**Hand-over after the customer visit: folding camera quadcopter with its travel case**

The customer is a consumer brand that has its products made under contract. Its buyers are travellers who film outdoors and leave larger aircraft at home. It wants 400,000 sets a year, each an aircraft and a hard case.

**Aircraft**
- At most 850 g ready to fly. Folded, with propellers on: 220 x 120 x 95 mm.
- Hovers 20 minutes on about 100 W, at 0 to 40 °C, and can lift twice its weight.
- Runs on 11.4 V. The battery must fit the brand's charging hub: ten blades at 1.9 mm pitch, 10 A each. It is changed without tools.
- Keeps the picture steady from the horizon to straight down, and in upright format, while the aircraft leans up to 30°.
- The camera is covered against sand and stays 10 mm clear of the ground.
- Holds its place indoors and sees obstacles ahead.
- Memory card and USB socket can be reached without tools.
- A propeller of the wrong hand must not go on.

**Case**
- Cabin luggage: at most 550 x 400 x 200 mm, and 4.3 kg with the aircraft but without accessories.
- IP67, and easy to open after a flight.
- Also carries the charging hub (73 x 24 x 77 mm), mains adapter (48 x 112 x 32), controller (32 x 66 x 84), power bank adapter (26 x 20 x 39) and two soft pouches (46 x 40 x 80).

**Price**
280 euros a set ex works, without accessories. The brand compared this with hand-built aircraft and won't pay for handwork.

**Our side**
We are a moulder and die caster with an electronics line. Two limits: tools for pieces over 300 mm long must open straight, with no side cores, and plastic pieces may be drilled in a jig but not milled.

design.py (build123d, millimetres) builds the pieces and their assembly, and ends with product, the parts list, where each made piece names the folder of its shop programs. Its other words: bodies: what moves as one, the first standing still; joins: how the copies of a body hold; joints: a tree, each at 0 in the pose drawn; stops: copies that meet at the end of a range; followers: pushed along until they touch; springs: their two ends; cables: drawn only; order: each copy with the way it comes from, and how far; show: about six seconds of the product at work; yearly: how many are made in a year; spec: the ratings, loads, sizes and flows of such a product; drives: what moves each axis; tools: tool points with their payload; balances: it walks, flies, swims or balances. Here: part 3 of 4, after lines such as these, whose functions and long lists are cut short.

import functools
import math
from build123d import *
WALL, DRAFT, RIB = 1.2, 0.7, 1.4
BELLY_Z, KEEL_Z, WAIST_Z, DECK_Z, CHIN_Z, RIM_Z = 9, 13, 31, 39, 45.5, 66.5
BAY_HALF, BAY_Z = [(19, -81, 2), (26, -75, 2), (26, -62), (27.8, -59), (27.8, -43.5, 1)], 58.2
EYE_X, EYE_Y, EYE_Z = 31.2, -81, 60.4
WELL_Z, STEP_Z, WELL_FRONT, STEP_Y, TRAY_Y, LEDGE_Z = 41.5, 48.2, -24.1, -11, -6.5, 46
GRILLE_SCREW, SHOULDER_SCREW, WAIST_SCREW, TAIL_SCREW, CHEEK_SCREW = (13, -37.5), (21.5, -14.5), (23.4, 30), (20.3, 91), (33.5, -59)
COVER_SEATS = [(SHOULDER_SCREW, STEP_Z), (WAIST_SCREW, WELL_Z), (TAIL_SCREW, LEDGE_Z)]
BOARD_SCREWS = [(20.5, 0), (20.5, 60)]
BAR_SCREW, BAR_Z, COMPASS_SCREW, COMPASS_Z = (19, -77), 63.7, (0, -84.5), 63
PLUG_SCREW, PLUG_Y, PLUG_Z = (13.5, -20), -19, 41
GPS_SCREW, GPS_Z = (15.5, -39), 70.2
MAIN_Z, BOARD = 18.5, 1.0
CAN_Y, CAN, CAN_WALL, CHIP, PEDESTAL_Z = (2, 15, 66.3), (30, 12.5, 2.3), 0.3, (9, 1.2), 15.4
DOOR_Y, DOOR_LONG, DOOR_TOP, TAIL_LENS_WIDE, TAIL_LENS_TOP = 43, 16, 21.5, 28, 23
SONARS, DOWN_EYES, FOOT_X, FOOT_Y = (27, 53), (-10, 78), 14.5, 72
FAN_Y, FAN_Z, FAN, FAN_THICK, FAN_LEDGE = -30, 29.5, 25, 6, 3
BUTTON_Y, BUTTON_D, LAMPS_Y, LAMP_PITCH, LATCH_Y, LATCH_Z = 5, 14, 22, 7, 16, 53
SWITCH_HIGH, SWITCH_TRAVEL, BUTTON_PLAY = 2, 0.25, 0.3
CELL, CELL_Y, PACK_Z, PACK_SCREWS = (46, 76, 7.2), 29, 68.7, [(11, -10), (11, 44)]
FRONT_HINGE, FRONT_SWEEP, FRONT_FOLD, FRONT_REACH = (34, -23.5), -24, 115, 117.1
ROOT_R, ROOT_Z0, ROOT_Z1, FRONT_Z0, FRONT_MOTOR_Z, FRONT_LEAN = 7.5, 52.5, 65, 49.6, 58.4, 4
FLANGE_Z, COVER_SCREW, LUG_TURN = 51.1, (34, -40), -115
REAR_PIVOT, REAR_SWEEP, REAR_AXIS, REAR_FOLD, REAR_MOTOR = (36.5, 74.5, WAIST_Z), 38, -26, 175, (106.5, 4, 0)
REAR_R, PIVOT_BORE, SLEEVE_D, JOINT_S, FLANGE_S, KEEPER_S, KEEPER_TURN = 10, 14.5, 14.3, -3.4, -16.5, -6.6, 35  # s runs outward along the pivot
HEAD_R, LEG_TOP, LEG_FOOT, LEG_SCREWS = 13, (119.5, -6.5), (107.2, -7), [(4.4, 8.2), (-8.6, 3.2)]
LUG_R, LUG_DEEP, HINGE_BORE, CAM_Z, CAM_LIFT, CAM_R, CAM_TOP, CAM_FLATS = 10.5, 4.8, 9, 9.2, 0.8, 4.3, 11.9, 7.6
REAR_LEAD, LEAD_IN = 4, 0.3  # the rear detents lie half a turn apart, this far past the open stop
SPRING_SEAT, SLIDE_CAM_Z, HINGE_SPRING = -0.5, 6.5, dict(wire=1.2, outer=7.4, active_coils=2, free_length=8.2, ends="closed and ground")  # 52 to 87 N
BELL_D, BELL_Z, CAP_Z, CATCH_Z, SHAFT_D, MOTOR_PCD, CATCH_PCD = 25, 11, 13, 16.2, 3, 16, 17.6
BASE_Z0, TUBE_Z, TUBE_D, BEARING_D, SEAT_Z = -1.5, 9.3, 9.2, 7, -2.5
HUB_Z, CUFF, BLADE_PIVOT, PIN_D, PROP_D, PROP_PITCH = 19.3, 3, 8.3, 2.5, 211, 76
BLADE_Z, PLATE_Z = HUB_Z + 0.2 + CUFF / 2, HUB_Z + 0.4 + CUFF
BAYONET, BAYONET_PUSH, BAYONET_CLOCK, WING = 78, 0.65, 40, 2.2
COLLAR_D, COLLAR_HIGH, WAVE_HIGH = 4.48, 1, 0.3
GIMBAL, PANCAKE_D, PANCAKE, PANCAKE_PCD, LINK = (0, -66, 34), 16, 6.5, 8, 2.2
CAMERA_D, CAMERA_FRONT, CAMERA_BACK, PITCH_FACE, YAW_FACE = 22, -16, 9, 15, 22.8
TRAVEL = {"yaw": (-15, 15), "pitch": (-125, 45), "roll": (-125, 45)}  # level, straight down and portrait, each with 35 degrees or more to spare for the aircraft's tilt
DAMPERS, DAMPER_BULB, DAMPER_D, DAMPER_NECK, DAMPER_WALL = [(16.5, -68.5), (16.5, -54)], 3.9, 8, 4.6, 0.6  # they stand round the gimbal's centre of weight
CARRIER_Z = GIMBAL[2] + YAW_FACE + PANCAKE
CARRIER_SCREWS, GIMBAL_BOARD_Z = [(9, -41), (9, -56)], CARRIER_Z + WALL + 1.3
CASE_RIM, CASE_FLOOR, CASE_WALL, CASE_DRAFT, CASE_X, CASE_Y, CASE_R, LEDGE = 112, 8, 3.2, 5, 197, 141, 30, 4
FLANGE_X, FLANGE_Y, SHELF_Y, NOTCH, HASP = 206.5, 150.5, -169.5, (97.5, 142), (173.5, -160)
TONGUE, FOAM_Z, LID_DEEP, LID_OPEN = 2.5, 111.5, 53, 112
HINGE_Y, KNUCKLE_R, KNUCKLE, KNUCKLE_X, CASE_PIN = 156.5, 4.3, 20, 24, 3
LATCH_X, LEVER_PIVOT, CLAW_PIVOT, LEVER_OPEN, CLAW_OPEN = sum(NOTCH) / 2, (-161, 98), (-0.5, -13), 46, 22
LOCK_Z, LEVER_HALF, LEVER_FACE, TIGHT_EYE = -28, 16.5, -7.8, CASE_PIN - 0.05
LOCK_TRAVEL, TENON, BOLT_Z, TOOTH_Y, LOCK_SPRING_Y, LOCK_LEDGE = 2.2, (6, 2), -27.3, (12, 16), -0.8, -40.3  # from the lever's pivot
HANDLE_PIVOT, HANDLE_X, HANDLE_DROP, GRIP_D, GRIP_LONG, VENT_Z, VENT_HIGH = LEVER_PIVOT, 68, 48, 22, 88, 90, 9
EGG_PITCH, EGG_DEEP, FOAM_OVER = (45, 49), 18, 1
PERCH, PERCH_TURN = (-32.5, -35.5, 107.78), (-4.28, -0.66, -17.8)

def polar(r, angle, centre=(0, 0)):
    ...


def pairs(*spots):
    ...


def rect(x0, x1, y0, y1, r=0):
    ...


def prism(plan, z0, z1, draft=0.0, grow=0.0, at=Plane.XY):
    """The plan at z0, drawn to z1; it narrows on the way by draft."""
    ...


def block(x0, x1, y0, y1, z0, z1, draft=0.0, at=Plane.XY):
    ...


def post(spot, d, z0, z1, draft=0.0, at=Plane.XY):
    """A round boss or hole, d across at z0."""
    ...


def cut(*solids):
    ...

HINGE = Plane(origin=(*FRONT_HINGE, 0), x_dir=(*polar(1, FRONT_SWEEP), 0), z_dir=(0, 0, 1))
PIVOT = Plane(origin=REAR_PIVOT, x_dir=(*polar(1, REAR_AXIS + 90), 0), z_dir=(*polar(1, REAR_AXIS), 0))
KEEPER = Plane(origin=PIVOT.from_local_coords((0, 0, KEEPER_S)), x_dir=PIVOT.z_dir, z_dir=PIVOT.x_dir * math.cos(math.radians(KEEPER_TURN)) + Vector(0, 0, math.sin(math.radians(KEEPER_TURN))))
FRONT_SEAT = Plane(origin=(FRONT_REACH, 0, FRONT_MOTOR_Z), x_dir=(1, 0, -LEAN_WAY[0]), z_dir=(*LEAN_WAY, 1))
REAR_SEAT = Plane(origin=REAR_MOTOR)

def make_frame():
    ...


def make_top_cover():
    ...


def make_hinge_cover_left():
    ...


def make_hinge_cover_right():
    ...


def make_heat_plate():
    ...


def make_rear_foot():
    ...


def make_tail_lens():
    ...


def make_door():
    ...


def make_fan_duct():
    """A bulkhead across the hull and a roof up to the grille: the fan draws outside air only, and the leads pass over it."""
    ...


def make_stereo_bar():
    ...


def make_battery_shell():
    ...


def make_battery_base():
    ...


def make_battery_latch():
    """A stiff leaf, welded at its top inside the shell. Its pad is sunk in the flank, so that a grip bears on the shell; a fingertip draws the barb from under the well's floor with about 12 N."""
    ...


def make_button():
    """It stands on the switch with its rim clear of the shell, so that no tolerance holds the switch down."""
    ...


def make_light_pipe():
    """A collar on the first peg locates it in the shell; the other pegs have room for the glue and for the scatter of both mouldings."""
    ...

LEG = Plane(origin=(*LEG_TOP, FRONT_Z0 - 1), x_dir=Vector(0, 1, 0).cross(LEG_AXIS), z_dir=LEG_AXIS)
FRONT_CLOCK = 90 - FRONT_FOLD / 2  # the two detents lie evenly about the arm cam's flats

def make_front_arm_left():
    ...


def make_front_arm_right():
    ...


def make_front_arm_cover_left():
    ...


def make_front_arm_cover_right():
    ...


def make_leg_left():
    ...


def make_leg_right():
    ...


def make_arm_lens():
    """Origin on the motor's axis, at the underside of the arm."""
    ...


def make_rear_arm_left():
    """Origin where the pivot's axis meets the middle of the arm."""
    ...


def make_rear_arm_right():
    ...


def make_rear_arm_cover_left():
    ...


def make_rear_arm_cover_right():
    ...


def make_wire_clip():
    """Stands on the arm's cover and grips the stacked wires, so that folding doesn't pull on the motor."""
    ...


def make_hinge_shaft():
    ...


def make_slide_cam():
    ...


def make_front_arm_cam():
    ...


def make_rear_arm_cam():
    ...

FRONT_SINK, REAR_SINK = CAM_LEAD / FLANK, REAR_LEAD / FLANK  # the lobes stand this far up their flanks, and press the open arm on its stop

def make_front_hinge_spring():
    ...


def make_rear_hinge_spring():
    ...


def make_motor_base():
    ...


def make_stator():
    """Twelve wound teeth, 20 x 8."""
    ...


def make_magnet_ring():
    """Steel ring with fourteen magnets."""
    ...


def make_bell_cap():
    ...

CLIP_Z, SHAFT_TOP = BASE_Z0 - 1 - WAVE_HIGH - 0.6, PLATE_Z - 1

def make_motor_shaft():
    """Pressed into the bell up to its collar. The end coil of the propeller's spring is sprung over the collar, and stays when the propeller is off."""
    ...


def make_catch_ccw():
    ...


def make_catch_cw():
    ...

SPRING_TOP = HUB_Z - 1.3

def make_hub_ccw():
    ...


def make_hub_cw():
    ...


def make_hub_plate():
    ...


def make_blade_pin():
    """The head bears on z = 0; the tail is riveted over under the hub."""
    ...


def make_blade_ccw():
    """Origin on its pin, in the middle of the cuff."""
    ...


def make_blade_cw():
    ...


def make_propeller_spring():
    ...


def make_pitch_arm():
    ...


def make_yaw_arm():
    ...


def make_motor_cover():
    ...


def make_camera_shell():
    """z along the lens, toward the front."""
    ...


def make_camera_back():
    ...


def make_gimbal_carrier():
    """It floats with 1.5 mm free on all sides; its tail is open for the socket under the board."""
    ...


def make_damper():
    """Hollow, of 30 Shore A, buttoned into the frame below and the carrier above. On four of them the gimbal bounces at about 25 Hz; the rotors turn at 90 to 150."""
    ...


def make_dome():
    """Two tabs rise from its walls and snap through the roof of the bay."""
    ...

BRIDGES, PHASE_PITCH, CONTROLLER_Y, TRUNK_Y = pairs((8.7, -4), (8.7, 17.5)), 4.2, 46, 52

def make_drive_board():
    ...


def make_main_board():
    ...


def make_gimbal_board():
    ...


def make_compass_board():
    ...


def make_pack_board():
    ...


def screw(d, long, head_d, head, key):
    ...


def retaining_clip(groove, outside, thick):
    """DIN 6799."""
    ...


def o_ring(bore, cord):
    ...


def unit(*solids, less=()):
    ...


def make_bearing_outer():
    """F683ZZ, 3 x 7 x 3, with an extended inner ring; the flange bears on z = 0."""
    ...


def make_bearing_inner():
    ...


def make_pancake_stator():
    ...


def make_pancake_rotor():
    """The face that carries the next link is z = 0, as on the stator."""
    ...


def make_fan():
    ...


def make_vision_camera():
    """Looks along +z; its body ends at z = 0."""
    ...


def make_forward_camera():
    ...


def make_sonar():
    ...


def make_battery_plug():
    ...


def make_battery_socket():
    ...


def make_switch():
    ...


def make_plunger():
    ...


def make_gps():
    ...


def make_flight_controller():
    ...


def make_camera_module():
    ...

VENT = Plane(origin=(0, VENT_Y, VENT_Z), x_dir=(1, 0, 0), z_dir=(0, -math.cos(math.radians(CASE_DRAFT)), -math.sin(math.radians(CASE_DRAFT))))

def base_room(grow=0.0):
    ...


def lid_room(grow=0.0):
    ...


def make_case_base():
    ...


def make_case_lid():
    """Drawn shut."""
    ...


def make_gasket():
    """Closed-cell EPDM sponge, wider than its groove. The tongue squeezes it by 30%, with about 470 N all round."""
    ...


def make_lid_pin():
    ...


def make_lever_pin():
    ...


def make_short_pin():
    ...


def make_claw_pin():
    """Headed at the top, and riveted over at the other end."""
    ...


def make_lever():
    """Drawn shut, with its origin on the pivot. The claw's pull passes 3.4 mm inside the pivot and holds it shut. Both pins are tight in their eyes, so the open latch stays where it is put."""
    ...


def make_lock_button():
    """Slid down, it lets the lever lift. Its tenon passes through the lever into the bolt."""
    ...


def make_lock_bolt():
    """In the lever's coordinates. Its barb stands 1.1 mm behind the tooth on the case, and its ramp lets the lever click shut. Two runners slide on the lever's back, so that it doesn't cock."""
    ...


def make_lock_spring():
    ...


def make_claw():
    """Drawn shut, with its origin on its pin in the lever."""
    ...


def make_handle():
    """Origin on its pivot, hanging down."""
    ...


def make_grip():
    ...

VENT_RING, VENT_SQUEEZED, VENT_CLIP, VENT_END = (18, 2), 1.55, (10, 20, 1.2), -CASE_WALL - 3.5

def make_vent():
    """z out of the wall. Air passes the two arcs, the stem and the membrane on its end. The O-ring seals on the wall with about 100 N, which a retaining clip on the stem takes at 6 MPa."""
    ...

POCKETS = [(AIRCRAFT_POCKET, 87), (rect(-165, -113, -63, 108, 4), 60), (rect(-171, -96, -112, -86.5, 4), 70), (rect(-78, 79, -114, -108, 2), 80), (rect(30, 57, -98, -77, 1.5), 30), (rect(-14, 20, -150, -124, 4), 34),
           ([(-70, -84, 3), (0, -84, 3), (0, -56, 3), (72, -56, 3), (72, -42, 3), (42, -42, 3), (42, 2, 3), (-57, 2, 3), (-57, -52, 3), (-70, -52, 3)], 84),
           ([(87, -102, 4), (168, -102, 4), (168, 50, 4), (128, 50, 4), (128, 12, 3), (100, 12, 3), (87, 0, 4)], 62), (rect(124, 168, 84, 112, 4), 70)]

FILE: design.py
def make_base_foam():
    with BuildPart() as foam:
        add(base_room(FOAM_OVER) & block(-250, 250, -250, 250, 0, FOAM_Z))
        cut(*(prism(plan, FOAM_Z + 0.5, FOAM_Z - deep, 0.55) for plan, deep in POCKETS))
    return foam.part


def egg_crate():
    """All that lies above the foam's wavy face. The waves die out at the wall, so that they leave no feather edge."""
    (px, py), middle = EGG_PITCH, CASE_RIM + 0.6 + EGG_DEEP / 2
    wave = lambda step, last: math.cos(math.pi * step / 2) if abs(step) < last else 0
    waves = [[Vector(px * i / 4, py * j / 4, middle - EGG_DEEP / 2 * wave(i, 18) * wave(j, 12)) for j in range(-12, 13)] for i in range(-18, 19)]
    return Solid.extrude(Face.make_surface_from_array_of_points(waves, 0.05, min_deg=3), (0, 0, 70))


def make_lid_foam():
    """Drawn in the shut lid."""
    with BuildPart() as foam:
        add(egg_crate())
        add(lid_room(FOAM_OVER), mode=Mode.INTERSECT)
    return foam.part


def luggage(long, wide, high, r):
    with BuildPart() as thing:
        Box(long, wide, high, align=(Align.CENTER, Align.CENTER, Align.MIN))
        fillet(thing.edges(), r)
    return thing.part


# ---- Places ----
AIR = Pos(*PERCH) * Rot(0, 0, PERCH_TURN[2]) * Rot(0, PERCH_TURN[1], 0) * Rot(PERCH_TURN[0], 0, 0)
UP, DOWN, SIDES = (0, 0, 1), (0, 0, -1), (1, -1)  # side 1 is the aircraft's left


def at(origin, z_dir=UP, x_dir=None):
    return Location(Plane(origin, z_dir=z_dir, x_dir=x_dir))


def sided(plane, side, mirrored=False):
    """A place on the left, or its image on the right: for the same piece, or for its mirrored twin."""
    image = lambda v: Vector(side * v.X, v.Y, v.Z)
    return AIR * at(image(plane.origin), image(plane.z_dir), image(plane.x_dir) * (side if mirrored else 1))


def spots(plan, z, way):
    return [AIR * at((x, y, z), way) for x, y in plan]


REAR_ARM = Plane(origin=REAR_PIVOT, x_dir=(*polar(1, REAR_SWEEP), 0), z_dir=UP)
FRONT_CARTRIDGE = Plane(origin=(*FRONT_HINGE, FLANGE_Z), x_dir=(*polar(1, LUG_TURN), 0), z_dir=UP)
REAR_CARTRIDGE = Plane(origin=PIVOT.offset(FLANGE_S).origin, x_dir=UP, z_dir=PIVOT.z_dir)
CORNERS = ["front left", "front right", "rear left", "rear right"]
ARMS = [sided(plane, s, True) for plane in (HINGE, REAR_ARM) for s in SIDES]
CARTRIDGES = [sided(plane, s) for plane in (FRONT_CARTRIDGE, REAR_CARTRIDGE) for s in SIDES]
SINKS = [FRONT_SINK, FRONT_SINK, REAR_SINK, REAR_SINK]
MOTORS = [sided(Plane(arm.location * seat.location), s) for arm, seat in ((HINGE, FRONT_SEAT), (REAR_ARM, REAR_SEAT)) for s in SIDES]
ARM_HEADINGS = [FRONT_SWEEP, 180 - FRONT_SWEEP, REAR_SWEEP, 180 - REAR_SWEEP]
PROP_HEADINGS, BLADE_FOLDS, CCW = [55, 137, 130, 36], [-12, 12, -4, 4, 0, 0, -9, 9], [False, True, True, False]
ROTORS = [motor * Rot(0, 0, prop - arm) for motor, prop, arm in zip(MOTORS, PROP_HEADINGS, ARM_HEADINGS)]
BELLS = [rotor * Rot(0, 0, BAYONET_CLOCK if ccw else -BAYONET_CLOCK) for rotor, ccw in zip(ROTORS, CCW)]
BLADES = [ROTORS[k // 2] * Rot(0, 0, 180 * k) * Pos(BLADE_PIVOT, 0, BLADE_Z) * Rot(0, 0, fold) for k, fold in enumerate(BLADE_FOLDS)]
BEARINGS = [motor * place for motor in MOTORS for place in (at((0, 0, BASE_Z0), DOWN), Pos(0, 0, TUBE_Z))]
HEADS = [sided(Plane(HINGE.location * Pos(FRONT_REACH, 0, FRONT_Z0)), s) for s in SIDES]
PITCH_ARM = AIR * at(GIMBAL, (0, 1, 0), (1, 0, 0))
YAW_ARM = AIR * at(GIMBAL, (-1, 0, 0), DOWN)
CAMERA = AIR * at(GIMBAL, (0, -1, 0), UP)
STATOR_FACES = [AIR * at((*GIMBAL[:2], CARRIER_Z), DOWN, (0, 1, 0)), YAW_ARM * at((0, 0, PITCH_FACE + PANCAKE), DOWN, (1, 0, 0)), PITCH_ARM * at((0, 0, CAMERA_BACK + PANCAKE), DOWN, (1, 0, 0))]
ROTOR_FACES = [YAW_ARM * at((-YAW_FACE, 0, 0), (-1, 0, 0), UP), PITCH_ARM * at((-PITCH_FACE, 0, 0), (-1, 0, 0), UP), CAMERA * at((0, 0, -CAMERA_BACK), DOWN, (0, 1, 0))]
LID = Pos(0, HINGE_Y, CASE_RIM) * Rot(-LID_OPEN, 0, 0) * Pos(0, -HINGE_Y, -CASE_RIM)
LEVERS = [Pos(s * LATCH_X, *LEVER_PIVOT) * Rot(-LEVER_OPEN, 0, 0) for s in SIDES]
CLAWS = [lever * Pos(0, *CLAW_PIVOT) * Rot(LEVER_OPEN + CLAW_OPEN, 0, 0) for lever in LEVERS]
WIRE_CLIPS = [(36, -2.5, FRONT_Z0)] * 2 + [(26, 0, 1 - REAR_R)] * 2
SWITCH = AIR * Pos(0, BUTTON_Y, PACK_Z + BOARD)

# The M2 thread-forming screws, by what they hold; each clamping screw goes two diameters into its boss
BODY_SCREWS = {
    "keeper": [sided(KEEPER.offset(11), s) for s in SIDES],
    "hinge cover": spots(pairs(COVER_SCREW), 48.4, DOWN),
    "drive board": spots(pairs(*BOARD_SCREWS), WAIST_Z + BOARD, UP),
    "main board": spots(pairs(*BOARD_SCREWS), MAIN_Z, DOWN),
    "gimbal board": spots(pairs(*CARRIER_SCREWS), GIMBAL_BOARD_Z + 0.8, UP),
    "gps": spots(pairs(GPS_SCREW), GPS_Z - 0.8, DOWN),
    "pack": spots(pairs(*PACK_SCREWS), PACK_Z, DOWN),
}
LONG_SCREWS = {
    "front cartridge": [c * at((LUG_R, 0, -WALL), DOWN) for c in CARTRIDGES[:2]],
    "rear cartridge": [c * at((LUG_R, 0, -WALL), DOWN) for c in CARTRIDGES[2:]],
    "heat plate": spots(pairs(GRILLE_SCREW, SHOULDER_SCREW, WAIST_SCREW, TAIL_SCREW), KEEL_Z - WALL, DOWN),
    "top cover": [p for s, z in COVER_SEATS for p in spots(pairs(s), z - 1.4, UP)],
    "cheek": spots(pairs(CHEEK_SCREW), 50.4, DOWN),
    "plug": spots(pairs(PLUG_SCREW), PLUG_Z + WALL, UP),
    "bar": spots(pairs(BAR_SCREW), BAR_Z + WALL, UP),
}

if __name__ == "__main__":
    body_screw, long_screw, motor_screw, micro_screw = screw(2, 5, 3.6, 1.2, 1.5), screw(2, 5.5, 3.6, 1.2, 1.5), screw(2, 3.5, 3.6, 1.2, 1.5), screw(1.6, 3.5, 3, 0.9, 1.3)
    foot, door, latch, lens, damper, motor_cover = make_rear_foot(), make_door(), make_battery_latch(), make_arm_lens(), make_damper(), make_motor_cover()
    hinge_shaft, slide_cam, front_cam, rear_cam, clip = make_hinge_shaft(), make_slide_cam(), make_front_arm_cam(), make_rear_arm_cam(), retaining_clip(2.3, 6, 0.6)
    front_spring, rear_spring, propeller_spring = make_front_hinge_spring(), make_rear_hinge_spring(), make_propeller_spring()
    motor_base, stator, magnet_ring, bell_cap, motor_shaft = make_motor_base(), make_stator(), make_magnet_ring(), make_bell_cap(), make_motor_shaft()
    outer_ring, inner_ring, pancake_stator, pancake_rotor = make_bearing_outer(), make_bearing_inner(), make_pancake_stator(), make_pancake_rotor()
    catch_ccw, catch_cw, blade_ccw, blade_cw = make_catch_ccw(), make_catch_cw(), make_blade_ccw(), make_blade_cw()
    hub_ccw, hub_cw, hub_plate, blade_pin = make_hub_ccw(), make_hub_cw(), make_hub_plate(), make_blade_pin()
    leg_screw, wave_washer = screw(2, 6, 3.6, 1.2, 1.5), unit(post((0, 0), 4.3, 0, WAVE_HIGH), less=[post((0, 0), SHAFT_D + 0.1, -1, 1)])
    wire_clip, bead = make_wire_clip(), unit(prism(rect(-1.9, 1.9, -6.3, 6.3, 1.8), 0, 3.2, 8))
    forward_camera, down_camera, sonar = make_forward_camera(), make_vision_camera(), make_sonar()
    cell = unit(prism(rect(-CELL[0] / 2, CELL[0] / 2, -CELL[1] / 2, CELL[1] / 2, 2), 0, CELL[2]))
    can = unit(block(-CAN[0] / 2, CAN[0] / 2, -CAN[1] / 2, CAN[1] / 2, -CAN[2], 0), less=[prism(rect(-CAN[0] / 2, CAN[0] / 2, -CAN[1] / 2, CAN[1] / 2), CAN_WALL - CAN[2], 1, 0, -CAN_WALL)])
    chip, chip_pad = (unit(block(-CHIP[0] / 2, CHIP[0] / 2, -CHIP[0] / 2, CHIP[0] / 2, 0, high)) for high in (CHIP[1], 1))
    pad, lamp, antenna = unit(block(-8, 8, -5, 5, 0, 1)), unit(block(10.5, 12, -3.1, 3.1, 1.2, 2.75)), unit(block(-2.5, 2.5, -0.6, 0, 3, 43))
    lever, lock_button, claw, pouch = make_lever(), make_lock_button(), make_claw(), luggage(46, 40, 80, 18)
    lock_bolt, lock_spring = make_lock_bolt(), make_lock_spring()
    lid_pin, lever_pin, short_pin, claw_pin = make_lid_pin(), make_lever_pin(), make_short_pin(), make_claw_pin()
    assembly = Compound(children=[
        Location() * make_case_base(),  # Case base-1
        Location() * make_base_foam(),  # Base foam-1
        LID * make_case_lid(),  # Case lid-1
        LID * make_gasket(),  # Gasket-1
        LID * make_lid_foam(),  # Lid foam-1
        *[at((s * KNUCKLE_X, HINGE_Y, CASE_RIM), (s, 0, 0)) * lid_pin for s in SIDES],  # Lid pin
        *[place * lever for place in LEVERS],  # Latch lever
        *[place * at((0, LEVER_FACE, LOCK_Z), (0, -1, 0), (1, 0, 0)) * lock_button for place in LEVERS],  # Lock button
        *[place * lock_bolt for place in LEVERS],  # Lock bolt
        *[place * Pos(0, LOCK_SPRING_Y, LOCK_LEDGE) * lock_spring for place in LEVERS],  # Lock spring
        *[place * claw for place in CLAWS],  # Latch claw
        *[at((s * (NOTCH[0] - 4), *LEVER_PIVOT), (s, 0, 0)) * lever_pin for s in SIDES],  # Lever pin
        *[place * at((0, 0, 0), (1, 0, 0)) * claw_pin for place in CLAWS],  # Claw pin
        *[at((s * (HANDLE_X - 20), *HANDLE_PIVOT), (s, 0, 0)) * short_pin for s in SIDES],  # Short pin
        Pos(0, *HANDLE_PIVOT) * make_handle(),  # Handle-1
        Pos(0, *HANDLE_PIVOT) * make_grip(),  # Grip-1
        VENT.location * make_vent(),  # Vent-1
        VENT.location * Pos(0, 0, VENT_SQUEEZED / 2) * o_ring(*VENT_RING),  # Vent O-ring-1
        VENT.location * unit(post((0, 0), 11, VENT_END - 0.3, VENT_END)),  # Vent membrane-1
        VENT.location * Pos(0, 0, -CASE_WALL - VENT_CLIP[2]) * Rot(0, 0, -90) * retaining_clip(*VENT_CLIP),  # Vent clip-1
        Pos(-133.5, -99.25, FOAM_Z - 70) * luggage(73, 23.6, 77, 2.5),  # Charging hub-1
        Pos(43.5, -87.5, FOAM_Z - 30) * luggage(26, 20, 39, 1),  # Power bank adapter-1
        Pos(-139, -2, FOAM_Z - 60) * luggage(48, 112, 32, 4),  # Power supply-1
        Pos(146, 6, FOAM_Z - 62) * luggage(32, 66, 84, 7),  # Controller-1
        *[Pos(x, y, FOAM_Z - 62) * Rot(0, 0, a) * pouch for x, y, a in ((108.5, -13, 90), (137, -58, 0))],  # Pouch
        AIR * make_frame(),  # Frame-1
        AIR * make_top_cover(),  # Top cover-1
        AIR * make_hinge_cover_left(),  # Hinge cover left-1
        AIR * make_hinge_cover_right(),  # Hinge cover right-1
        AIR * make_heat_plate(),  # Heat plate-1
        *[AIR * Pos(s * FOOT_X, FOOT_Y, KEEL_Z - WALL) * foot for s in SIDES],  # Rear foot
        AIR * make_tail_lens(),  # Tail lens-1
        *[AIR * Pos(0, DOOR_Y, 0) * Rot(0, 0, a) * door for a in (0, 180)],  # Door
        AIR * make_stereo_bar(),  # Stereo bar-1
        *[AIR * at((s * EYE_X, -69.5, EYE_Z), (0, -1, 0), (1, 0, 0)) * forward_camera for s in SIDES],  # Forward camera
        *[AIR * at((0, y, KEEL_Z + 0.2), DOWN) * down_camera for y in DOWN_EYES],  # Downward camera
        *[AIR * at((0, y, KEEL_Z + 0.2), DOWN) * sonar for y in SONARS],  # Sonar
        AIR * at((0, FAN_Y, FAN_Z), (0, 1, 0), (1, 0, 0)) * make_fan(),  # Fan-1
        AIR * make_fan_duct(),  # Fan duct-1
        AIR * Pos(0, 0, WAIST_Z) * make_drive_board(),  # Drive board-1
        *[place * bead for place in spots(BRIDGES, WAIST_Z + BOARD, UP)],  # Wire staking
        AIR * Pos(0, CONTROLLER_Y, WAIST_Z + BOARD) * make_flight_controller(),  # Flight controller-1
        AIR * Pos(0, 0, MAIN_Z) * make_main_board(),  # Main board-1

        *[AIR * Pos(0, y, MAIN_Z) * can for y in CAN_Y],  # Shield can
        *[AIR * Pos(0, y, MAIN_Z - CHIP[1]) * chip for y in CAN_Y],  # Processor
        *[AIR * Pos(0, y, MAIN_Z - CAN[2] + CAN_WALL) * chip_pad for y in CAN_Y],  # Chip pad
        *[AIR * Pos(0, y, PEDESTAL_Z) * pad for y in CAN_Y],  # Thermal pad
        AIR * Pos(0, 0, COMPASS_Z) * make_compass_board(),  # Compass board-1
        AIR * Pos(0, GPS_SCREW[1], GPS_Z) * make_gps(),  # Satellite receiver-1
        AIR * Pos(0, PLUG_Y, PLUG_Z) * make_battery_plug(),  # Battery plug-1
        AIR * make_battery_shell(),  # Battery shell-1
        AIR * make_battery_base(),  # Battery base-1
        *[AIR * Pos(0, LATCH_Y, 0) * Rot(0, 0, a) * latch for a in (0, 180)],  # Battery latch
        *[AIR * Pos(0, CELL_Y, WELL_Z + 0.05 + WALL + k * CELL[2]) * cell for k in range(3)],  # Cell
        AIR * Pos(0, 0, PACK_Z) * make_pack_board(),  # Pack board-1
        SWITCH * make_switch(),  # Power switch-1
        SWITCH * make_plunger(),  # Switch plunger-1
        SWITCH * Pos(0, 0, SWITCH_HIGH) * make_button(),  # Button-1
        AIR * make_light_pipe(),  # Light pipe-1
        AIR * Pos(0, PLUG_Y, STEP_Z + 0.05 + WALL) * make_battery_socket(),  # Battery socket-1
        ARMS[0] * make_front_arm_left(),  # Front arm left-1
        ARMS[1] * make_front_arm_right(),  # Front arm right-1
        ARMS[0] * make_front_arm_cover_left(),  # Front arm cover left-1
        ARMS[1] * make_front_arm_cover_right(),  # Front arm cover right-1
        ARMS[0] * make_leg_left(),  # Leg left-1
        ARMS[1] * make_leg_right(),  # Leg right-1
        *[place * lens for place in HEADS],  # Arm lens
        *[place * lamp for place in HEADS],  # Arm lamp
        *[sided(Plane(HINGE.location * LEG.location * Pos(0, 2.15, 0) * Rot(0.55, 0, 0)), s, True) * antenna for s in SIDES],  # Antenna
        ARMS[2] * make_rear_arm_left(),  # Rear arm left-1
        ARMS[3] * make_rear_arm_right(),  # Rear arm right-1
        ARMS[2] * make_rear_arm_cover_left(),  # Rear arm cover left-1
        ARMS[3] * make_rear_arm_cover_right(),  # Rear arm cover right-1
        *[place * Pos(s * u, v, z) * wire_clip for place, s, (u, v, z) in zip(ARMS, SIDES * 2, WIRE_CLIPS)],  # Wire clip
        *[place * hinge_shaft for place in CARTRIDGES],  # Hinge shaft
        *[place * Pos(0, 0, SPRING_SEAT) * front_spring for place in CARTRIDGES[:2]],  # Front hinge spring
        *[place * Pos(0, 0, SPRING_SEAT) * rear_spring for place in CARTRIDGES[2:]],  # Rear hinge spring
        *[place * Pos(0, 0, -sink) * slide_cam for place, sink in zip(CARTRIDGES, SINKS)],  # Slide cam
        *[place * Rot(0, 0, s * FRONT_CLOCK) * front_cam for place, s in zip(CARTRIDGES, SIDES)],  # Front arm cam
        *[place * Rot(0, 0, s * (90 - REAR_LEAD)) * rear_cam for place, s in zip(CARTRIDGES[2:], SIDES)],  # Rear arm cam
        *[place * Pos(0, 0, CAM_TOP + 0.02) * clip for place in CARTRIDGES],  # Hinge clip
        *[place * motor_base for place in MOTORS],  # Motor base
        *[place * stator for place in MOTORS],  # Stator
        *[place * outer_ring for place in BEARINGS],  # Bearing outer ring
        *[place * inner_ring for place in BEARINGS],  # Bearing inner ring
        *[place * magnet_ring for place in ROTORS],  # Magnet ring
        *[place * bell_cap for place in BELLS],  # Bell cap
        *[place * motor_shaft for place in ROTORS],  # Motor shaft
        *[place * Pos(0, 0, CLIP_Z) * clip for place in ROTORS],  # Shaft clip
        *[place * Pos(0, 0, CLIP_Z + 0.6) * wave_washer for place in ROTORS],  # Wave washer
        *[place * catch_ccw for place, ccw in zip(BELLS, CCW) if ccw],  # Catch CCW
        *[place * catch_cw for place, ccw in zip(BELLS, CCW) if not ccw],  # Catch CW
        *[place * Pos(0, 0, CAP_Z) * propeller_spring for place in ROTORS],  # Propeller spring
        *[place * hub_ccw for place, ccw in zip(ROTORS, CCW) if ccw],  # Hub CCW
        *[place * hub_cw for place, ccw in zip(ROTORS, CCW) if not ccw],  # Hub CW
        *[place * hub_plate for place in ROTORS],  # Hub plate
        *[place * blade_ccw for k, place in enumerate(BLADES) if CCW[k // 2]],  # Blade CCW
        *[place * blade_cw for k, place in enumerate(BLADES) if not CCW[k // 2]],  # Blade CW
        *[place * Pos(0, 0, PLATE_Z + 1 - BLADE_Z) * blade_pin for place in BLADES],  # Blade pin
        AIR * make_gimbal_carrier(),  # Gimbal carrier-1
        *[place * damper for place in spots(pairs(*DAMPERS), BAY_Z, UP)],  # Damper
        AIR * Pos(0, 0, GIMBAL_BOARD_Z) * make_gimbal_board(),  # Gimbal board-1
        *[place * pancake_stator for place in STATOR_FACES],  # Gimbal stator
        *[place * pancake_rotor for place in ROTOR_FACES],  # Gimbal rotor
        YAW_ARM * make_yaw_arm(),  # Yaw arm-1
        PITCH_ARM * make_pitch_arm(),  # Pitch arm-1
        *[place * at((0, 0, -WALL), DOWN, (1, 0, 0)) * motor_cover for place in STATOR_FACES[1:]],  # Motor cover
        CAMERA * make_camera_back(),  # Camera back-1
        CAMERA * make_camera_shell(),  # Camera shell-1
        CAMERA * make_camera_module(),  # Camera module-1
        CAMERA * unit(block(-3, 3, 5.5, 7, -4, 2)),  # Camera gyro-1
        AIR * make_dome(),  # Dome-1
        *[place * body_screw for places in BODY_SCREWS.values() for place in places],  # Body screw
        *[place * long_screw for places in LONG_SCREWS.values() for place in places],  # Long screw
        *[head * at((u, s * v, -1), DOWN) * leg_screw for head, s in zip(HEADS, SIDES) for u, v in LEG_SCREWS],  # Leg screw
        AIR * Pos(*COMPASS_SCREW, COMPASS_Z + 0.8) * screw(2, 5, 3.6, 1.2, 1.5),  # Compass screw-1
        *[motor * at((*polar(MOTOR_PCD / 2, a), SEAT_Z - WALL), DOWN) * motor_screw for motor in MOTORS for a in (0, 120, 240)],  # Motor screw
        *[bell * Pos(s * CATCH_PCD / 2, 0, CAP_Z + 1.5) * micro_screw for bell in BELLS for s in SIDES],  # Catch screw
        *[face * at((0, s * PANCAKE_PCD / 2, -WALL), DOWN) * micro_screw for pair in zip(STATOR_FACES, ROTOR_FACES) for face in pair for s in SIDES],  # Gimbal screw
    ])


# ---- Product ----
def point(place, *xyz):
    return [round(v, 3) for v in (place * Pos(*xyz)).position]


def way(place, *xyz):
    return [round(b - a, 5) for a, b in zip(place.position, (place * Pos(*xyz)).position)]


def copies(piece, *numbers):
    return [f"{piece}-{n}" for n in numbers]


def screws(what):
    piece, table = ("Long screw", LONG_SCREWS) if what in LONG_SCREWS else ("Body screw", BODY_SCREWS)
    names = list(table)
    first = sum(len(table[n]) for n in names[:names.index(what)])
    return copies(piece, *range(first + 1, first + len(table[what]) + 1))


def made(material, finish, *names, **more):
    return {n: {"folder": n.lower().replace(" ", "_"), "material": material, "finish": finish, **more} for n in names}


def bought(name, material, finish, grams, **more):
    return {"bought": name, "material": material, "finish": finish, "grams": grams, **more}


def shank(d, pitch, long):
    return [{"male": True, "d": d, "pitch": pitch, "from": [0, 0, 0], "to": [0, 0, -long]}]


def tapped(d, pitch, plan, z0, z1):
    return [{"male": False, "d": d, "pitch": pitch, "from": [x, y, z0], "to": [x, y, z1]} for x, y in plan]


def put(names, place=None, *xyz, travel=30):
    step = {"put": [names] if isinstance(names, str) else list(names)}
    return step if place is None else {**step, "from": way(place, *xyz), "travel": travel}


GREY, BLACK, YELLOW, SILVER = "#5b6166 plastic", "#1d1e20 plastic", "#ffb000 plastic", "#a9abad paint"
PANCAKE_NAME, RING_SET, BEARING = "gimbal pancake motor 1606 with 4 mm hollow shaft, bearings and Hall sensors, 5 V 15 mNm", "frameless outrunner motor set 2008, 1400 KV, 12 V, 12 A peak", "flanged ball bearing F683ZZ 3x7x3"
TACTILE = "tactile switch 5.2 x 5.2 x 2 SMD, 1.6 N"
PANCAKE_THREADS = tapped(1.6, 0.35, [(0, PANCAKE_PCD / 2), (0, -PANCAKE_PCD / 2)], 0, 2.9)
pieces = {
    **made("PP", YELLOW, "Case base", "Case lid"), **made("foam", "#2b2c2e foam", "Base foam", "Lid foam"), **made("foam", "black rubber", "Gasket"),
    **made("PA6-GF30", "#2a2b2e plastic", "Latch lever", "Latch claw", "Handle"), **made("PA6", "#2a2b2e plastic", "Vent"), **made("TPE", "#6c6d7c rubber", "Grip"),
    **made("stainless steel 304", "stainless steel", "Lid pin", "Lever pin", "Short pin"), **made("stainless steel 304", "stainless steel", "Blade pin", "Claw pin", set=True),
    **made("PC-ABS", GREY, "Frame", "Top cover", "Hinge cover left", "Hinge cover right"), **made("PC-ABS V0", GREY, "Battery shell", "Battery base", "Battery latch"),
    **made("PC-ABS", "#33363a plastic", "Button"), **made("PC-ABS", BLACK, "Gimbal carrier", "Fan duct", "Lock bolt"), **made("PC-ABS", "#a9abad plastic", "Motor cover", "Lock button"),
    **made("PC", "clear", "Dome", "Light pipe"), **made("PC", "#e4e6ec plastic", "Tail lens", "Arm lens"),
    **made("TPE", "#5b6166 rubber", "Door"), **made("rubber NBR", "black rubber", "Rear foot", "Wire clip"), **made("silicone", "#55585c rubber", "Damper"),
    **made("PA6-GF30", GREY, *(f"{n} {s}" for n in ("Front arm", "Front arm cover", "Leg", "Rear arm", "Rear arm cover") for s in ("left", "right"))),
    **made("PA6-GF30", BLACK, "Catch CCW", "Catch CW", "Hub CCW", "Hub CW", "Hub plate"), **made("PA6-GF30", "#45474d plastic", "Blade CCW", "Blade CW"),
    **made("aluminium A380", "#8e9194 paint", "Heat plate"), **made("aluminium A380", "aluminium", "Stereo bar", "Motor base", "Bell cap"),
    **made("aluminium A380", SILVER, "Yaw arm", "Pitch arm", "Camera back", "Camera shell"),
    **made("stainless steel 420", "stainless steel", "Hinge shaft", "Slide cam", "Front arm cam", "Rear arm cam", "Motor shaft"),
    **made("spring steel", "steel", "Front hinge spring", "Rear hinge spring"), **made("stainless steel 304", "stainless steel", "Propeller spring", "Lock spring"),
    **made("FR4", "#17191a plastic", "Drive board", "Main board", "Gimbal board", "Compass board", "Pack board"),
    "Stator": bought(RING_SET, "copper", "copper", 12), "Magnet ring": bought(RING_SET, "steel", "steel", 8),
    "Bearing outer ring": bought(BEARING, "steel", "steel", 0.35), "Bearing inner ring": bought(BEARING, "steel", "steel", 0.15),
    "Gimbal stator": bought(PANCAKE_NAME, "aluminium", SILVER, 3, threads=PANCAKE_THREADS), "Gimbal rotor": bought(PANCAKE_NAME, "aluminium", SILVER, 2, threads=PANCAKE_THREADS),
    "Camera module": bought("camera module 1/2.3 inch 12 MP with f/2.2 lens, 0.8 W", "glass", "#101114 plastic", 7),
    "Camera gyro": bought("six-axis inertial sensor module ICM-20602, 6 x 6, I2C, 3.3 V", "plastic", BLACK, 0.15),
    "Forward camera": bought("VGA global-shutter camera module 6.6 x 6.6 x 11.5, 0.15 W", "plastic", "#0c0d10 plastic", 0.7),
    "Downward camera": bought("VGA global-shutter camera module 6.6 x 6.6 x 6.7, 0.15 W", "plastic", "#0c0d10 plastic", 0.5),
    "Sonar": bought("ultrasonic transducer 10 mm 40 kHz", "aluminium", "aluminium", 1),
    "Fan": bought("axial fan 25 x 25 x 6, 5 V 0.5 W", "plastic", BLACK, 4),
    "Flight controller": bought("flight controller module with two damped IMUs and barometer, 5 V 1 W", "steel", "steel", 9),
    "Satellite receiver": bought("GPS and GLONASS receiver module with 18 mm patch antenna, 5 V", "ceramic", "#c9b79a plastic", 7),
    "Processor": bought("video, vision or radio processor in TFBGA-100 9 x 9", "plastic", BLACK, 0.2), "Shield can": bought("RF shield can 30 x 12.5 x 2.3", "steel", "steel", 1.3),
    "Chip pad": bought("thermal pad 9 x 9 x 1, 3 W/mK", "silicone", "#7f9cc0 rubber", 0.2), "Thermal pad": bought("thermal pad 16 x 10 x 1, 3 W/mK", "silicone", "#7f9cc0 rubber", 0.4),
    "Battery plug": bought("blade battery connector, 10 blades, 10 A each", "brass", "brass", 2.5), "Battery socket": bought("blade battery receptacle, 10 ways, 10 A each", "plastic", BLACK, 2.5),
    "Cell": bought("lithium polymer pouch cell 724676, 3.8 V 3830 mAh 15 C", "aluminium", "aluminium", 66),
    "Power switch": bought(TACTILE, "plastic", BLACK, 0.08), "Switch plunger": bought(TACTILE, "plastic", BLACK, 0.02),
    "Arm lamp": bought("red LED module 5 V 20 mA", "plastic", "#c0281e plastic", 0.1), "Antenna": bought("2.4 GHz printed dipole antenna 40 x 5", "plastic", "#1c5a34 plastic", 0.4),
    "Wire staking": bought("bead of neutral-cure silicone over three soldered wires", "silicone", "black rubber", 0.12),
    "Vent O-ring": {"bought": "ORING 18x2", "material": "rubber NBR"}, "Vent clip": {"bought": "DIN6799 10", "material": "stainless steel", "finish": "stainless steel"},
    "Vent membrane": bought("ePTFE vent membrane 11 mm", "plastic", "white plastic", 0.02),
    "Hinge clip": {"bought": "DIN6799 2.3"}, "Shaft clip": {"bought": "DIN6799 2.3"}, "Wave washer": bought("wave washer 3.1 x 4.3 x 0.08, FREE height 0.6, fitted 0.3", "steel", "steel", 0.005),
    "Body screw": bought("thread-forming screw for plastics M2x5, low head, 1.5 mm hex socket", "steel", "blackened steel", 0.18, threads=shank(2, -0.6, 5)),
    "Long screw": bought("thread-forming screw for plastics M2x5.5, low head, 1.5 mm hex socket", "steel", "blackened steel", 0.19, threads=shank(2, -0.6, 5.5)),
    "Leg screw": bought("thread-forming screw for plastics M2x6, low head, 1.5 mm hex socket", "steel", "blackened steel", 0.2, threads=shank(2, -0.6, 6)),
    "Compass screw": bought("non-magnetic thread-forming screw for plastics M2x5 A4, low head, 1.5 mm hex socket", "stainless steel", "stainless steel", 0.18, threads=shank(2, -0.6, 5)),
    "Motor screw": bought("low head socket screw M2x3.5 with locking patch", "steel", "blackened steel", 0.15, threads=shank(2, 0.4, 3.5)),
    "Catch screw": bought("low head socket screw M1.6x3.5 with locking patch", "steel", "blackened steel", 0.09, threads=shank(1.6, 0.35, 3.5)),
    "Gimbal screw": bought("low head socket screw M1.6x3.5 with locking patch", "steel", "steel", 0.09, threads=shank(1.6, 0.35, 3.5)),
    "Charging hub": bought("battery charging hub", "plastic", BLACK, 100, prop=True), "Power bank adapter": bought("USB power bank adapter", "plastic", BLACK, 20, prop=True),
    "Power supply": bought("mains adapter in transit", "plastic", BLACK, 200, prop=True), "Controller": bought("remote controller", "plastic", "#33363a plastic", 260, prop=True),
    "Pouch": bought("cloth accessory pouch", "fabric", "#1b1a28 fabric", 30, prop=True),
}
pieces["Motor base"]["threads"] = tapped(2, 0.4, [polar(MOTOR_PCD / 2, a) for a in (0, 120, 240)], SEAT_Z, -0.2)
pieces["Bell cap"]["threads"] = tapped(1.6, 0.35, pairs((CATCH_PCD / 2, 0)), CAP_Z, BELL_Z)

# The switch's plunger rides with the button, also through the button's free play
bodies = {
    "case": ["Case base-1"], "lid": ["Case lid-1", "Gasket-1", "Lid foam-1"], "handle": ["Handle-1", "Grip-1"],
    "airframe": [*(n + "-1" for n in ("Frame", "Top cover", "Hinge cover left", "Hinge cover right", "Heat plate", "Tail lens", "Stereo bar", "Fan", "Fan duct", "Compass screw", "Drive board", "Flight controller", "Main board", "Compass board", "Satellite receiver",
                                      "Battery plug", "Battery shell", "Battery base", "Pack board", "Power switch", "Light pipe", "Battery socket", "Gimbal carrier", "Gimbal board", "Gimbal stator", "Dome")),
                 *(c for n in ("Rear foot", "Door", "Forward camera", "Downward camera", "Sonar", "Battery latch", "Front hinge spring", "Rear hinge spring", "Gimbal screw") for c in copies(n, 1, 2)),
                 *(c for n in ("Processor", "Chip pad", "Shield can", "Thermal pad", "Cell") for c in copies(n, 1, 2, 3)), *(c for n in ("Hinge shaft", "Hinge clip", "Damper", "Wire staking") for c in copies(n, 1, 2, 3, 4)),
                 *(c for what in (*BODY_SCREWS, *LONG_SCREWS) for c in screws(what))],
    "button": ["Button-1", "Switch plunger-1"],
    "yaw link": ["Yaw arm-1", "Gimbal rotor-1", "Gimbal stator-2", "Motor cover-1", *copies("Gimbal screw", 3, 4, 5, 6)],
    "pitch link": ["Pitch arm-1", "Gimbal rotor-2", "Gimbal stator-3", "Motor cover-2", *copies("Gimbal screw", 7, 8, 9, 10)],
    "camera": ["Camera back-1", "Camera shell-1", "Camera module-1", "Camera gyro-1", "Gimbal rotor-3", *copies("Gimbal screw", 11, 12)],
}
joins = [
    ["Base foam-1", "Case base-1", "press"], ["Lid foam-1", "Case lid-1", "press"], ["Gasket-1", "Case lid-1", "press"], ["Vent membrane-1", "Vent-1", "glue"], ["Grip-1", "Handle-1", "overmould"],
    *([c, "Case base-1", "press"] for c in (*copies("Lid pin", 1, 2), *copies("Lever pin", 1, 2), *copies("Short pin", 1, 2))),
    *([c, "Base foam-1", "rests"] for c in ("Charging hub-1", "Power bank adapter-1", "Power supply-1", "Controller-1", "Pouch-1", "Pouch-2")),
    *([c, "Heat plate-1", "glue"] for n in ("Rear foot", "Downward camera", "Sonar") for c in copies(n, 1, 2)), *([c, "Stereo bar-1", "glue"] for c in copies("Forward camera", 1, 2)),
    *([c, "Main board-1", "solder"] for n in ("Processor", "Shield can") for c in copies(n, 1, 2, 3)), *([f"Chip pad-{n}", f"Shield can-{n}", "glue"] for n in (1, 2, 3)),
    *([c, "Heat plate-1", "glue"] for c in copies("Thermal pad", 1, 2, 3)), *([c, "Frame-1", "press"] for c in copies("Door", 1, 2)),
    ["Tail lens-1", "Frame-1", "glue"], ["Fan-1", "Frame-1", "glue"], ["Fan duct-1", "Fan-1", "glue"], ["Flight controller-1", "Drive board-1", "solder"], ["Dome-1", "Frame-1", "snap"],
    ["Battery base-1", "Battery shell-1", "weld"], *([c, "Battery shell-1", "weld"] for c in copies("Battery latch", 1, 2)), *([c, "Top cover-1", "snap"] for c in copies("Battery latch", 1, 2)),
    ["Cell-1", "Battery base-1", "glue"], ["Cell-2", "Cell-1", "glue"], ["Cell-3", "Cell-2", "glue"], ["Battery socket-1", "Battery base-1", "glue"], ["Power switch-1", "Pack board-1", "solder"], ["Button-1", "Switch plunger-1", "rests"], ["Light pipe-1", "Battery shell-1", "glue"],
    *([c, other, "snap"] for c in copies("Damper", 1, 2, 3, 4) for other in ("Frame-1", "Gimbal carrier-1")),
    ["Motor cover-1", "Yaw arm-1", "glue"], ["Motor cover-2", "Pitch arm-1", "glue"], ["Camera shell-1", "Camera back-1", "glue"], ["Camera module-1", "Camera shell-1", "glue"], ["Camera gyro-1", "Camera module-1", "glue"],
]
LIFTED, BLADE_SWING, BLADES_STOWED, RELEASE = {"flight": 500}, 118, (94, -90), round(HUB_Z - WING - CATCH_Z, 2)
joints = [
    {"name": "flight", "type": "slide", "on": "case", "moves": "airframe", "at": point(AIR, 0, 0, 0), "axis": [0, 0, 1], "range": [0, 500], "loose": True},
    {"name": "lid", "type": "hinge", "on": "case", "moves": "lid", "at": [0, HINGE_Y, CASE_RIM], "axis": [1, 0, 0], "range": [0, LID_OPEN], "holds_by": "hand"},
    {"name": "handle", "type": "hinge", "on": "case", "moves": "handle", "at": [0, *HANDLE_PIVOT], "axis": [-1, 0, 0], "range": [-18, 115], "holds_by": "hand"},
    {"name": "button", "type": "slide", "on": "airframe", "moves": "button", "at": point(SWITCH, 0, 0, SWITCH_HIGH), "axis": way(SWITCH, 0, 0, -1), "range": [-BUTTON_PLAY, SWITCH_TRAVEL], "holds_by": ["Switch plunger-1", "Power switch-1"]},
    # Yaw only steadies the camera; its travel is what the dome leaves
    {"name": "gimbal yaw", "type": "hinge", "on": "airframe", "moves": "yaw link", "at": point(AIR, *GIMBAL), "axis": way(AIR, 0, 0, 1), "range": list(TRAVEL["yaw"])},
    {"name": "gimbal pitch", "type": "hinge", "on": "yaw link", "moves": "pitch link", "at": point(AIR, *GIMBAL), "axis": way(AIR, -1, 0, 0), "range": list(TRAVEL["pitch"])},
    {"name": "gimbal roll", "type": "hinge", "on": "pitch link", "moves": "camera", "at": point(AIR, *GIMBAL), "axis": way(AIR, 0, 1, 0), "range": list(TRAVEL["roll"])},
]
stops = [{"joint": "lid", "at": 0, "between": ["Case lid-1", "Case base-1"]}, {"joint": "button", "at": -BUTTON_PLAY, "between": ["Button-1", "Battery shell-1"]}, {"joint": "button", "at": SWITCH_TRAVEL, "between": ["Switch plunger-1", "Power switch-1"]}]
# At power-up each gimbal axis runs to its stop, from which its Hall sensors count; the gyro in the camera then holds the horizon
STOP_PAIRS = {"yaw": ["Yaw arm-1", "Gimbal carrier-1"], "pitch": ["Pitch arm-1", "Yaw arm-1"], "roll": ["Camera back-1", "Pitch arm-1"]}
stops += [{"joint": f"gimbal {axis}", "at": end, "between": STOP_PAIRS[axis]} for axis, ends in TRAVEL.items() for end in ends]
drives = [{"joint": f"gimbal {axis}", "by": [f"Gimbal stator-{n}", f"Gimbal rotor-{n}"], "rated": 0.008, "peak": 0.015, "speed": 360} for n, axis in enumerate(TRAVEL, 1)]
followers, springs, order, propellers = [], [], [], []
for n, (side, lever, claw) in enumerate(zip(("right", "left"), LEVERS, CLAWS), 1):
    lock, body, unlocked = f"{side} lock", f"Latch lever-{n}", {f"{side} lock": LOCK_TRAVEL}
    bodies[f"{side} lever"], bodies[f"{side} claw"], bodies[lock] = [body, f"Lock spring-{n}"], [f"Latch claw-{n}", f"Claw pin-{n}"], [f"Lock button-{n}", f"Lock bolt-{n}"]
    joins += [[f"Claw pin-{n}", f"Latch claw-{n}", "stake"], [f"Lock button-{n}", f"Lock bolt-{n}", "glue"]]
    joints += [{"name": f"{side} lever", "type": "hinge", "on": "case", "moves": f"{side} lever", "at": point(lever, 0, 0, 0), "axis": [1, 0, 0], "range": [-80, LEVER_OPEN], "after": unlocked, "holds_by": [f"Lever pin-{n}", body]},
               {"name": f"{side} claw", "type": "hinge", "on": f"{side} lever", "moves": f"{side} claw", "at": point(claw, 0, 0, 0), "axis": [1, 0, 0], "range": [-77.5, 15], "after": {**unlocked, f"{side} lever": LEVER_OPEN}, "holds_by": [f"Claw pin-{n}", body]},
               {"name": lock, "type": "slide", "on": f"{side} lever", "moves": lock, "at": point(lever, 0, LEVER_FACE, LOCK_Z), "axis": way(lever, 0, 0, -1), "range": [0, LOCK_TRAVEL]}]
    stops += [{"joint": lock, "at": end, "between": [f"Lock button-{n}", body]} for end in (0, LOCK_TRAVEL)]
    springs.append({"copy": f"Lock spring-{n}", "from": [f"{side} lever", point(lever, 0, LOCK_SPRING_Y, LOCK_LEDGE)], "to": [lock, point(lever, 0, LOCK_SPRING_Y, BOLT_Z - 3)]})


def stowed(k):
    """The hub across its arm, and both blades folded back along the arm. Folded, the front ones lie over the back and the rear ones under the belly: 199 x 107 x 86 mm."""
    side = SIDES[k % 2]
    turn = ARM_HEADINGS[k] + 90 * side - PROP_HEADINGS[k]
    return {f"{CORNERS[k]} rotor": (turn if CCW[k] else -turn) % 360, **{f"{CORNERS[k]} blade {j + 1}": side * fold - BLADE_FOLDS[2 * k + j] for j, fold in enumerate(BLADES_STOWED)}}


for k, corner in enumerate(CORNERS):
    n, front, side, motor, rotor, cartridge = k + 1, k < 2, corner.split()[1], MOTORS[k], ROTORS[k], CARTRIDGES[k]
    arm, cover = (f"{corner.split()[0].capitalize()} {part} {side}-1" for part in ("arm", "arm cover"))
    hand, nth = ("CCW" if CCW[k] else "CW"), CCW[:k].count(CCW[k]) + 1
    catch, hub, blades, pins = f"Catch {hand}-{nth}", f"Hub {hand}-{nth}", copies(f"Blade {hand}", 2 * nth - 1, 2 * nth), copies("Blade pin", 2 * n - 1, 2 * n)
    outer, inner = (copies(f"Bearing {ring} ring", 2 * n - 1, 2 * n) for ring in ("outer", "inner"))
    motor_screws, catch_screws = copies("Motor screw", *range(3 * n - 2, 3 * n + 1)), copies("Catch screw", 2 * n - 1, 2 * n)
    coil_copy, cam = (f"{'Front' if front else 'Rear'} {part}-{k % 2 + 1}" for part in ("hinge spring", "arm cam"))
    base, stator, ring, cap, shaft, clip, washer, spring, plate = (f"{p}-{n}" for p in ("Motor base", "Stator", "Magnet ring", "Bell cap", "Motor shaft", "Shaft clip", "Wave washer", "Propeller spring", "Hub plate"))
    leg = [f"Leg {side}-1", f"Arm lens-{n}", f"Arm lamp-{n}", f"Antenna-{n}", *copies("Leg screw", 2 * n - 1, 2 * n)] if front else []
    bodies[f"{corner} arm"] = [arm, cover, f"Wire clip-{n}", cam, base, stator, *outer, *motor_screws, *leg]
    bodies[f"{corner} cam"] = [f"Slide cam-{n}"]
    bodies[f"{corner} rotor"] = [ring, cap, shaft, clip, washer, *inner, catch, *catch_screws, spring]
    bodies[f"{corner} hub"] = [hub, plate, *pins]
    joins += [[cover, arm, "glue"], [f"Wire clip-{n}", cover, "glue"], [f"Wire staking-{n}", "Drive board-1", "glue"], [stator, base, "glue"], *([c, base, "glue"] for c in outer), [ring, cap, "glue"], [shaft, cap, "press"], [spring, shaft, "press"], *([c, hub, "stake"] for c in pins)]
    joins += [[c, shaft, "press"] for c in inner]  # each is pushed onto the ground shaft by its inner ring, with the anvil under the shaft's top; the upper one before the bell meets the base
    joins += [[leg[1], arm, "glue"], [leg[2], leg[1], "glue"], [leg[3], leg[0], "glue"]] if front else []
    fold, sink = (FRONT_FOLD if front else REAR_FOLD), SINKS[k]
    joints += [{"name": f"{corner} fold", "type": "hinge", "on": "airframe", "moves": f"{corner} arm", "at": point(cartridge, 0, 0, 0), "axis": way(cartridge, 0, 0, SIDES[k % 2] * (1 if front else -1)), "range": [0, fold],
                "holds_by": [f"Slide cam-{n}", cam], "after": {**LIFTED, **stowed(k), **({**stowed(k + 2), f"rear {side} fold": REAR_FOLD} if front else {})}},
               {"name": f"{corner} cam", "type": "slide", "on": "airframe", "moves": f"{corner} cam", "at": point(cartridge, 0, 0, CAM_Z), "axis": way(cartridge, 0, 0, 1), "range": [sink - CAM_LIFT - 0.1, sink + 0.1]},
               {"name": f"{corner} rotor", "type": "hinge", "on": f"{corner} arm", "moves": f"{corner} rotor", "at": point(motor, 0, 0, 0), "axis": way(motor, 0, 0, 1 if CCW[k] else -1), "after": LIFTED},
               {"name": f"{corner} release", "type": "slide", "on": f"{corner} rotor", "moves": f"{corner} hub", "at": point(motor, 0, 0, HUB_Z), "axis": way(motor, 0, 0, -1), "range": [0, RELEASE], "after": LIFTED}]
    for j, blade in enumerate(blades):  # they swing freely, and spinning throws them out
        bodies[f"{corner} blade {j + 1}"] = [blade]
        joints.append({"name": f"{corner} blade {j + 1}", "type": "hinge", "on": f"{corner} hub", "moves": f"{corner} blade {j + 1}", "at": point(BLADES[2 * k + j], 0, 0, 0), "axis": way(motor, 0, 0, 1),
                       "range": [s * BLADE_SWING - BLADE_FOLDS[2 * k + j] for s in (-1, 1)], "holds_by": "load", "after": LIFTED})
    stops += [{"joint": f"{corner} fold", "at": end, "between": [cover if end and not front else arm, "Frame-1"]} for end in (0, fold)] + [{"joint": f"{corner} release", "at": end, "between": [hub, catch]} for end in (0, RELEASE)]
    followers.append({"joint": f"{corner} cam", "between": [f"Slide cam-{n}", cam], "toward": 1})
    springs += [{"copy": coil_copy, "from": ["airframe", point(cartridge, 0, 0, SPRING_SEAT)], "to": [f"{corner} cam", point(cartridge, 0, 0, SLIDE_CAM_Z - sink)]},
                {"copy": spring, "from": [f"{corner} rotor", point(motor, 0, 0, CAP_Z)], "to": [f"{corner} hub", point(motor, 0, 0, SPRING_TOP)]}]
    # 1400 rpm a volt give 6.8 mN m an ampere: 6 A for good, 12 A at most, and 9,000 rpm with the propeller on
    drives.append({"joint": f"{corner} rotor", "by": [stator, ring], "rated": 0.04, "peak": 0.08, "speed": 54000})
    press = {"at": point(motor, 1000, 0, 0), "axis": way(motor, 0, -1, 0), "angle": math.degrees((BAYONET_PUSH - 0.1) / 1000)}
    propellers.append({"put": [f"@{corner} propeller"], "turn": press, "path": [way(motor, 0, 0, -0.1), way(motor, 0, 0, 30)], "lead": 0.1 * 360 / BAYONET * (-1 if CCW[k] else 1), "at": point(motor, 0, 0, 0)})
    up, down = (motor, 0, 0, 1), (motor, 0, 0, -1)
    order += [
        {"group": f"{corner} bell", "steps": [put(cap), put(ring, *down), put(shaft, *up), put([outer[1], inner[1]], *down)]},
        {"group": f"{corner} motor", "steps": [put(base), put(stator, *up), put(f"@{corner} bell", *up), put([outer[0], inner[0]], *down), put(washer, *down), put(clip, rotor, -1, 0, 0, travel=15), put(catch, *up), put(catch_screws, *up), put(spring, *up)]},
        {"group": f"{corner} propeller", "steps": [put(hub), put(blades, *up), put(plate, *up), put(pins, *up)]},
        {"group": f"{corner} cartridge", "steps": [put(f"Hinge shaft-{n}"), *(put(c, cartridge, 0, 0, 1) for c in (coil_copy, f"Slide cam-{n}", cam)), put(f"Hinge clip-{n}", cartridge, -1, 0, 0, travel=15)]},
        *([{"group": f"{corner} lamp", "steps": [put(leg[1]), put(leg[2], HEADS[k], -1, 0, 0, travel=5)]},
           {"group": f"{corner} leg", "steps": [put(leg[0]), put(leg[3], sided(Plane(HINGE.location * LEG.location * Rot(0.55, 0, 0)), SIDES[k]), 0, 0, -1, travel=50)]}] if front else []),
        {"group": f"{corner} cover", "steps": [put(cover), put(f"Wire clip-{n}", AIR, 0, 0, 1)]},
        {"group": f"{corner} arm", "steps": [put(arm), put(f"@{corner} motor", *up), put(motor_screws, *down), put(f"@{corner} cover", AIR, 0, 0, -1), *([put(c, AIR, 0, 0, -1) for c in (f"@{corner} lamp", f"@{corner} leg", leg[4:])] if front else [])]},
    ]

ABOVE, BELOW, WORLD = (AIR, 0, 0, 1), (AIR, 0, 0, -1), Location()
pancake = lambda n: [f"Gimbal stator-{n}", f"Gimbal rotor-{n}"]
order += [
    {"group": "pitch link", "steps": [put("Pitch arm-1"), put(pancake(2), AIR, -1, 0, 0), put(copies("Gimbal screw", 7, 8), AIR, 1, 0, 0, travel=5)]},
    {"group": "yaw link", "steps": [put("Yaw arm-1"), put(pancake(1), *ABOVE), put(copies("Gimbal screw", 3, 4), *BELOW, travel=5)]},
    {"group": "lens", "steps": [put("Camera shell-1"), put("Camera module-1", AIR, 0, 1, 0), put("Camera gyro-1", AIR, 0, 1, 0)]},
    {"group": "camera", "steps": [put("Camera back-1"), put(pancake(3), AIR, 0, 1, 0), put(copies("Gimbal screw", 11, 12), AIR, 0, -1, 0), put("@lens", AIR, 0, -1, 0)]},
    {"group": "gimbal", "steps": [put("@pitch link"), put("@camera", AIR, 0, -1, 0, travel=40), put(copies("Gimbal screw", 9, 10), AIR, 0, 1, 0), put("Motor cover-2", AIR, 0, 1, 0),
                                  put("@yaw link", AIR, -1, 0, 0, travel=45), put(copies("Gimbal screw", 5, 6), AIR, -1, 0, 0), put("Motor cover-1", AIR, -1, 0, 0)]},
    {"group": "stereo", "steps": [put("Stereo bar-1"), put(copies("Forward camera", 1, 2), *BELOW)]},
    {"group": "drive board", "steps": [put("Drive board-1"), put("Flight controller-1", *ABOVE)]},
    *({"group": f"can {n}", "steps": [put(f"Shield can-{n}"), put(f"Chip pad-{n}", *ABOVE)]} for n in (1, 2, 3)),
    {"group": "main board", "steps": [put("Main board-1"), put(copies("Processor", 1, 2, 3), *BELOW), *(put(f"@can {n}", *BELOW) for n in (1, 2, 3))]},
    {"group": "fan", "steps": [put("Fan duct-1"), put("Fan-1", AIR, 0, 1, 0)]},
    {"group": "belly", "steps": [put("Heat plate-1"), put([*copies("Downward camera", 1, 2), *copies("Sonar", 1, 2), *copies("Thermal pad", 1, 2, 3)], *ABOVE), put(copies("Rear foot", 1, 2), *BELOW)]},
    {"group": "top cover", "steps": [put("Top cover-1"), put("Satellite receiver-1", *BELOW), put(screws("gps"), *BELOW)]},
    {"group": "pack board", "steps": [put("Pack board-1"), put(["Power switch-1", "Switch plunger-1"], *ABOVE)]},
    {"group": "cells", "steps": [put("Battery base-1"), put("Battery socket-1", *ABOVE), *(put(c, *ABOVE) for c in copies("Cell", 1, 2, 3))]},
    {"group": "battery", "steps": [put("Battery shell-1"), put(["Button-1", "Light pipe-1"], *BELOW, travel=40), put("@pack board", *BELOW, travel=40), put(screws("pack"), *BELOW, travel=40),
                                   *({"put": [f"Battery latch-{n}"], "path": [way(AIR, -4 * s, 0, 0), way(AIR, 0, 0, -30)]} for n, s in enumerate(SIDES, 1)), put("@cells", *BELOW)]},
    {"group": "aircraft", "steps": [
        put("Frame-1"),
        *(step for k in (2, 3) for step in (put(f"@{CORNERS[k]} arm", CARTRIDGES[k], 0, 0, 1), put(screws("keeper")[k - 2], BODY_SCREWS["keeper"][k - 2], 0, 0, 1),
                                            {"put": [f"@{CORNERS[k]} cartridge"], "path": [way(CARTRIDGES[k], 0, 0, -17), way(AIR, 0, 0, 30)]}, put(screws("rear cartridge")[k - 2], CARTRIDGES[k], 0, 0, -1, travel=8))),
        *(step for k in (0, 1) for step in (put(f"@{CORNERS[k]} arm", ARMS[k], SIDES[k], 0, 0), put(f"@{CORNERS[k]} cartridge", *BELOW, travel=50))),
        put(screws("front cartridge"), *BELOW), put(["Hinge cover left-1", "Hinge cover right-1"], *BELOW), put(screws("hinge cover"), *BELOW),
        put("@fan", *ABOVE, travel=60), put("@drive board", *ABOVE, travel=50), put(screws("drive board"), *ABOVE), {"put": copies("Wire staking", 1, 2, 3, 4), "in_place": "poured"}, put("Battery plug-1", *ABOVE), put(screws("plug"), *ABOVE),
        {"put": ["@stereo"], "path": [way(AIR, 0, 6, 0), way(AIR, 0, 0, 20)]}, put(screws("bar"), *ABOVE), put("Compass board-1", *ABOVE), put("Compass screw-1", *ABOVE),
        put(copies("Damper", 1, 2, 3, 4), *ABOVE), put("Gimbal carrier-1", *ABOVE), put("@gimbal", *BELOW, travel=55), put(copies("Gimbal screw", 1, 2), *ABOVE), put("Gimbal board-1", *ABOVE), put(screws("gimbal board"), *ABOVE),
        # The leads from the nose now hang through the open hull, and are plugged into the main board from below; those of belly and top cover are long enough to plug with the part held off
        put("@main board", *BELOW), put(screws("main board"), *BELOW), put(["Tail lens-1", "Door-1", "Door-2"], *BELOW),
        put("@belly", *BELOW), put(screws("heat plate"), *BELOW), put("@top cover", *ABOVE, travel=45), put(screws("top cover"), *ABOVE), put(screws("cheek"), *BELOW),
        put("@battery", *ABOVE, travel=45), put("Dome-1", *BELOW, travel=55),
        *propellers]},
    {"group": "lid", "steps": [put("Case lid-1"), put(["Gasket-1", "Lid foam-1"], LID, 0, 0, -1, travel=60)]},
    {"group": "handle", "steps": [put("Handle-1"), put("Grip-1", WORLD, 0, -1, 0)]},
    {"group": "vent", "steps": [put("Vent-1"), put(["Vent membrane-1", "Vent O-ring-1"], VENT.location, 0, 0, -1)]},

    *({"group": f"latch {n}", "steps": [put(f"Latch lever-{n}"), put(f"Lock spring-{n}", LEVERS[n - 1], 0, 0, 1, travel=4),
                                        {"put": [f"Lock bolt-{n}"], "path": [way(LEVERS[n - 1], 0, 0, 3), way(LEVERS[n - 1], 0, 20, 0)]}, put(f"Lock button-{n}", LEVERS[n - 1], 0, -1, 0), put(f"Latch claw-{n}", CLAWS[n - 1], 0, 0, 1), put(f"Claw pin-{n}", WORLD, 1, 0, 0, travel=48)]} for n in (1, 2)),
    put("Case base-1"), put("@vent", VENT.location, 0, 0, 1), put("Vent clip-1", VENT.location, 0, 1, 0, travel=40), put("@handle", WORLD, 0, -1, 0),
    *({"put": [f"Short pin-{n}"], "path": [[-42 * s, 0, 0], [0, -30, 0]]} for n, s in enumerate(SIDES, 1)),
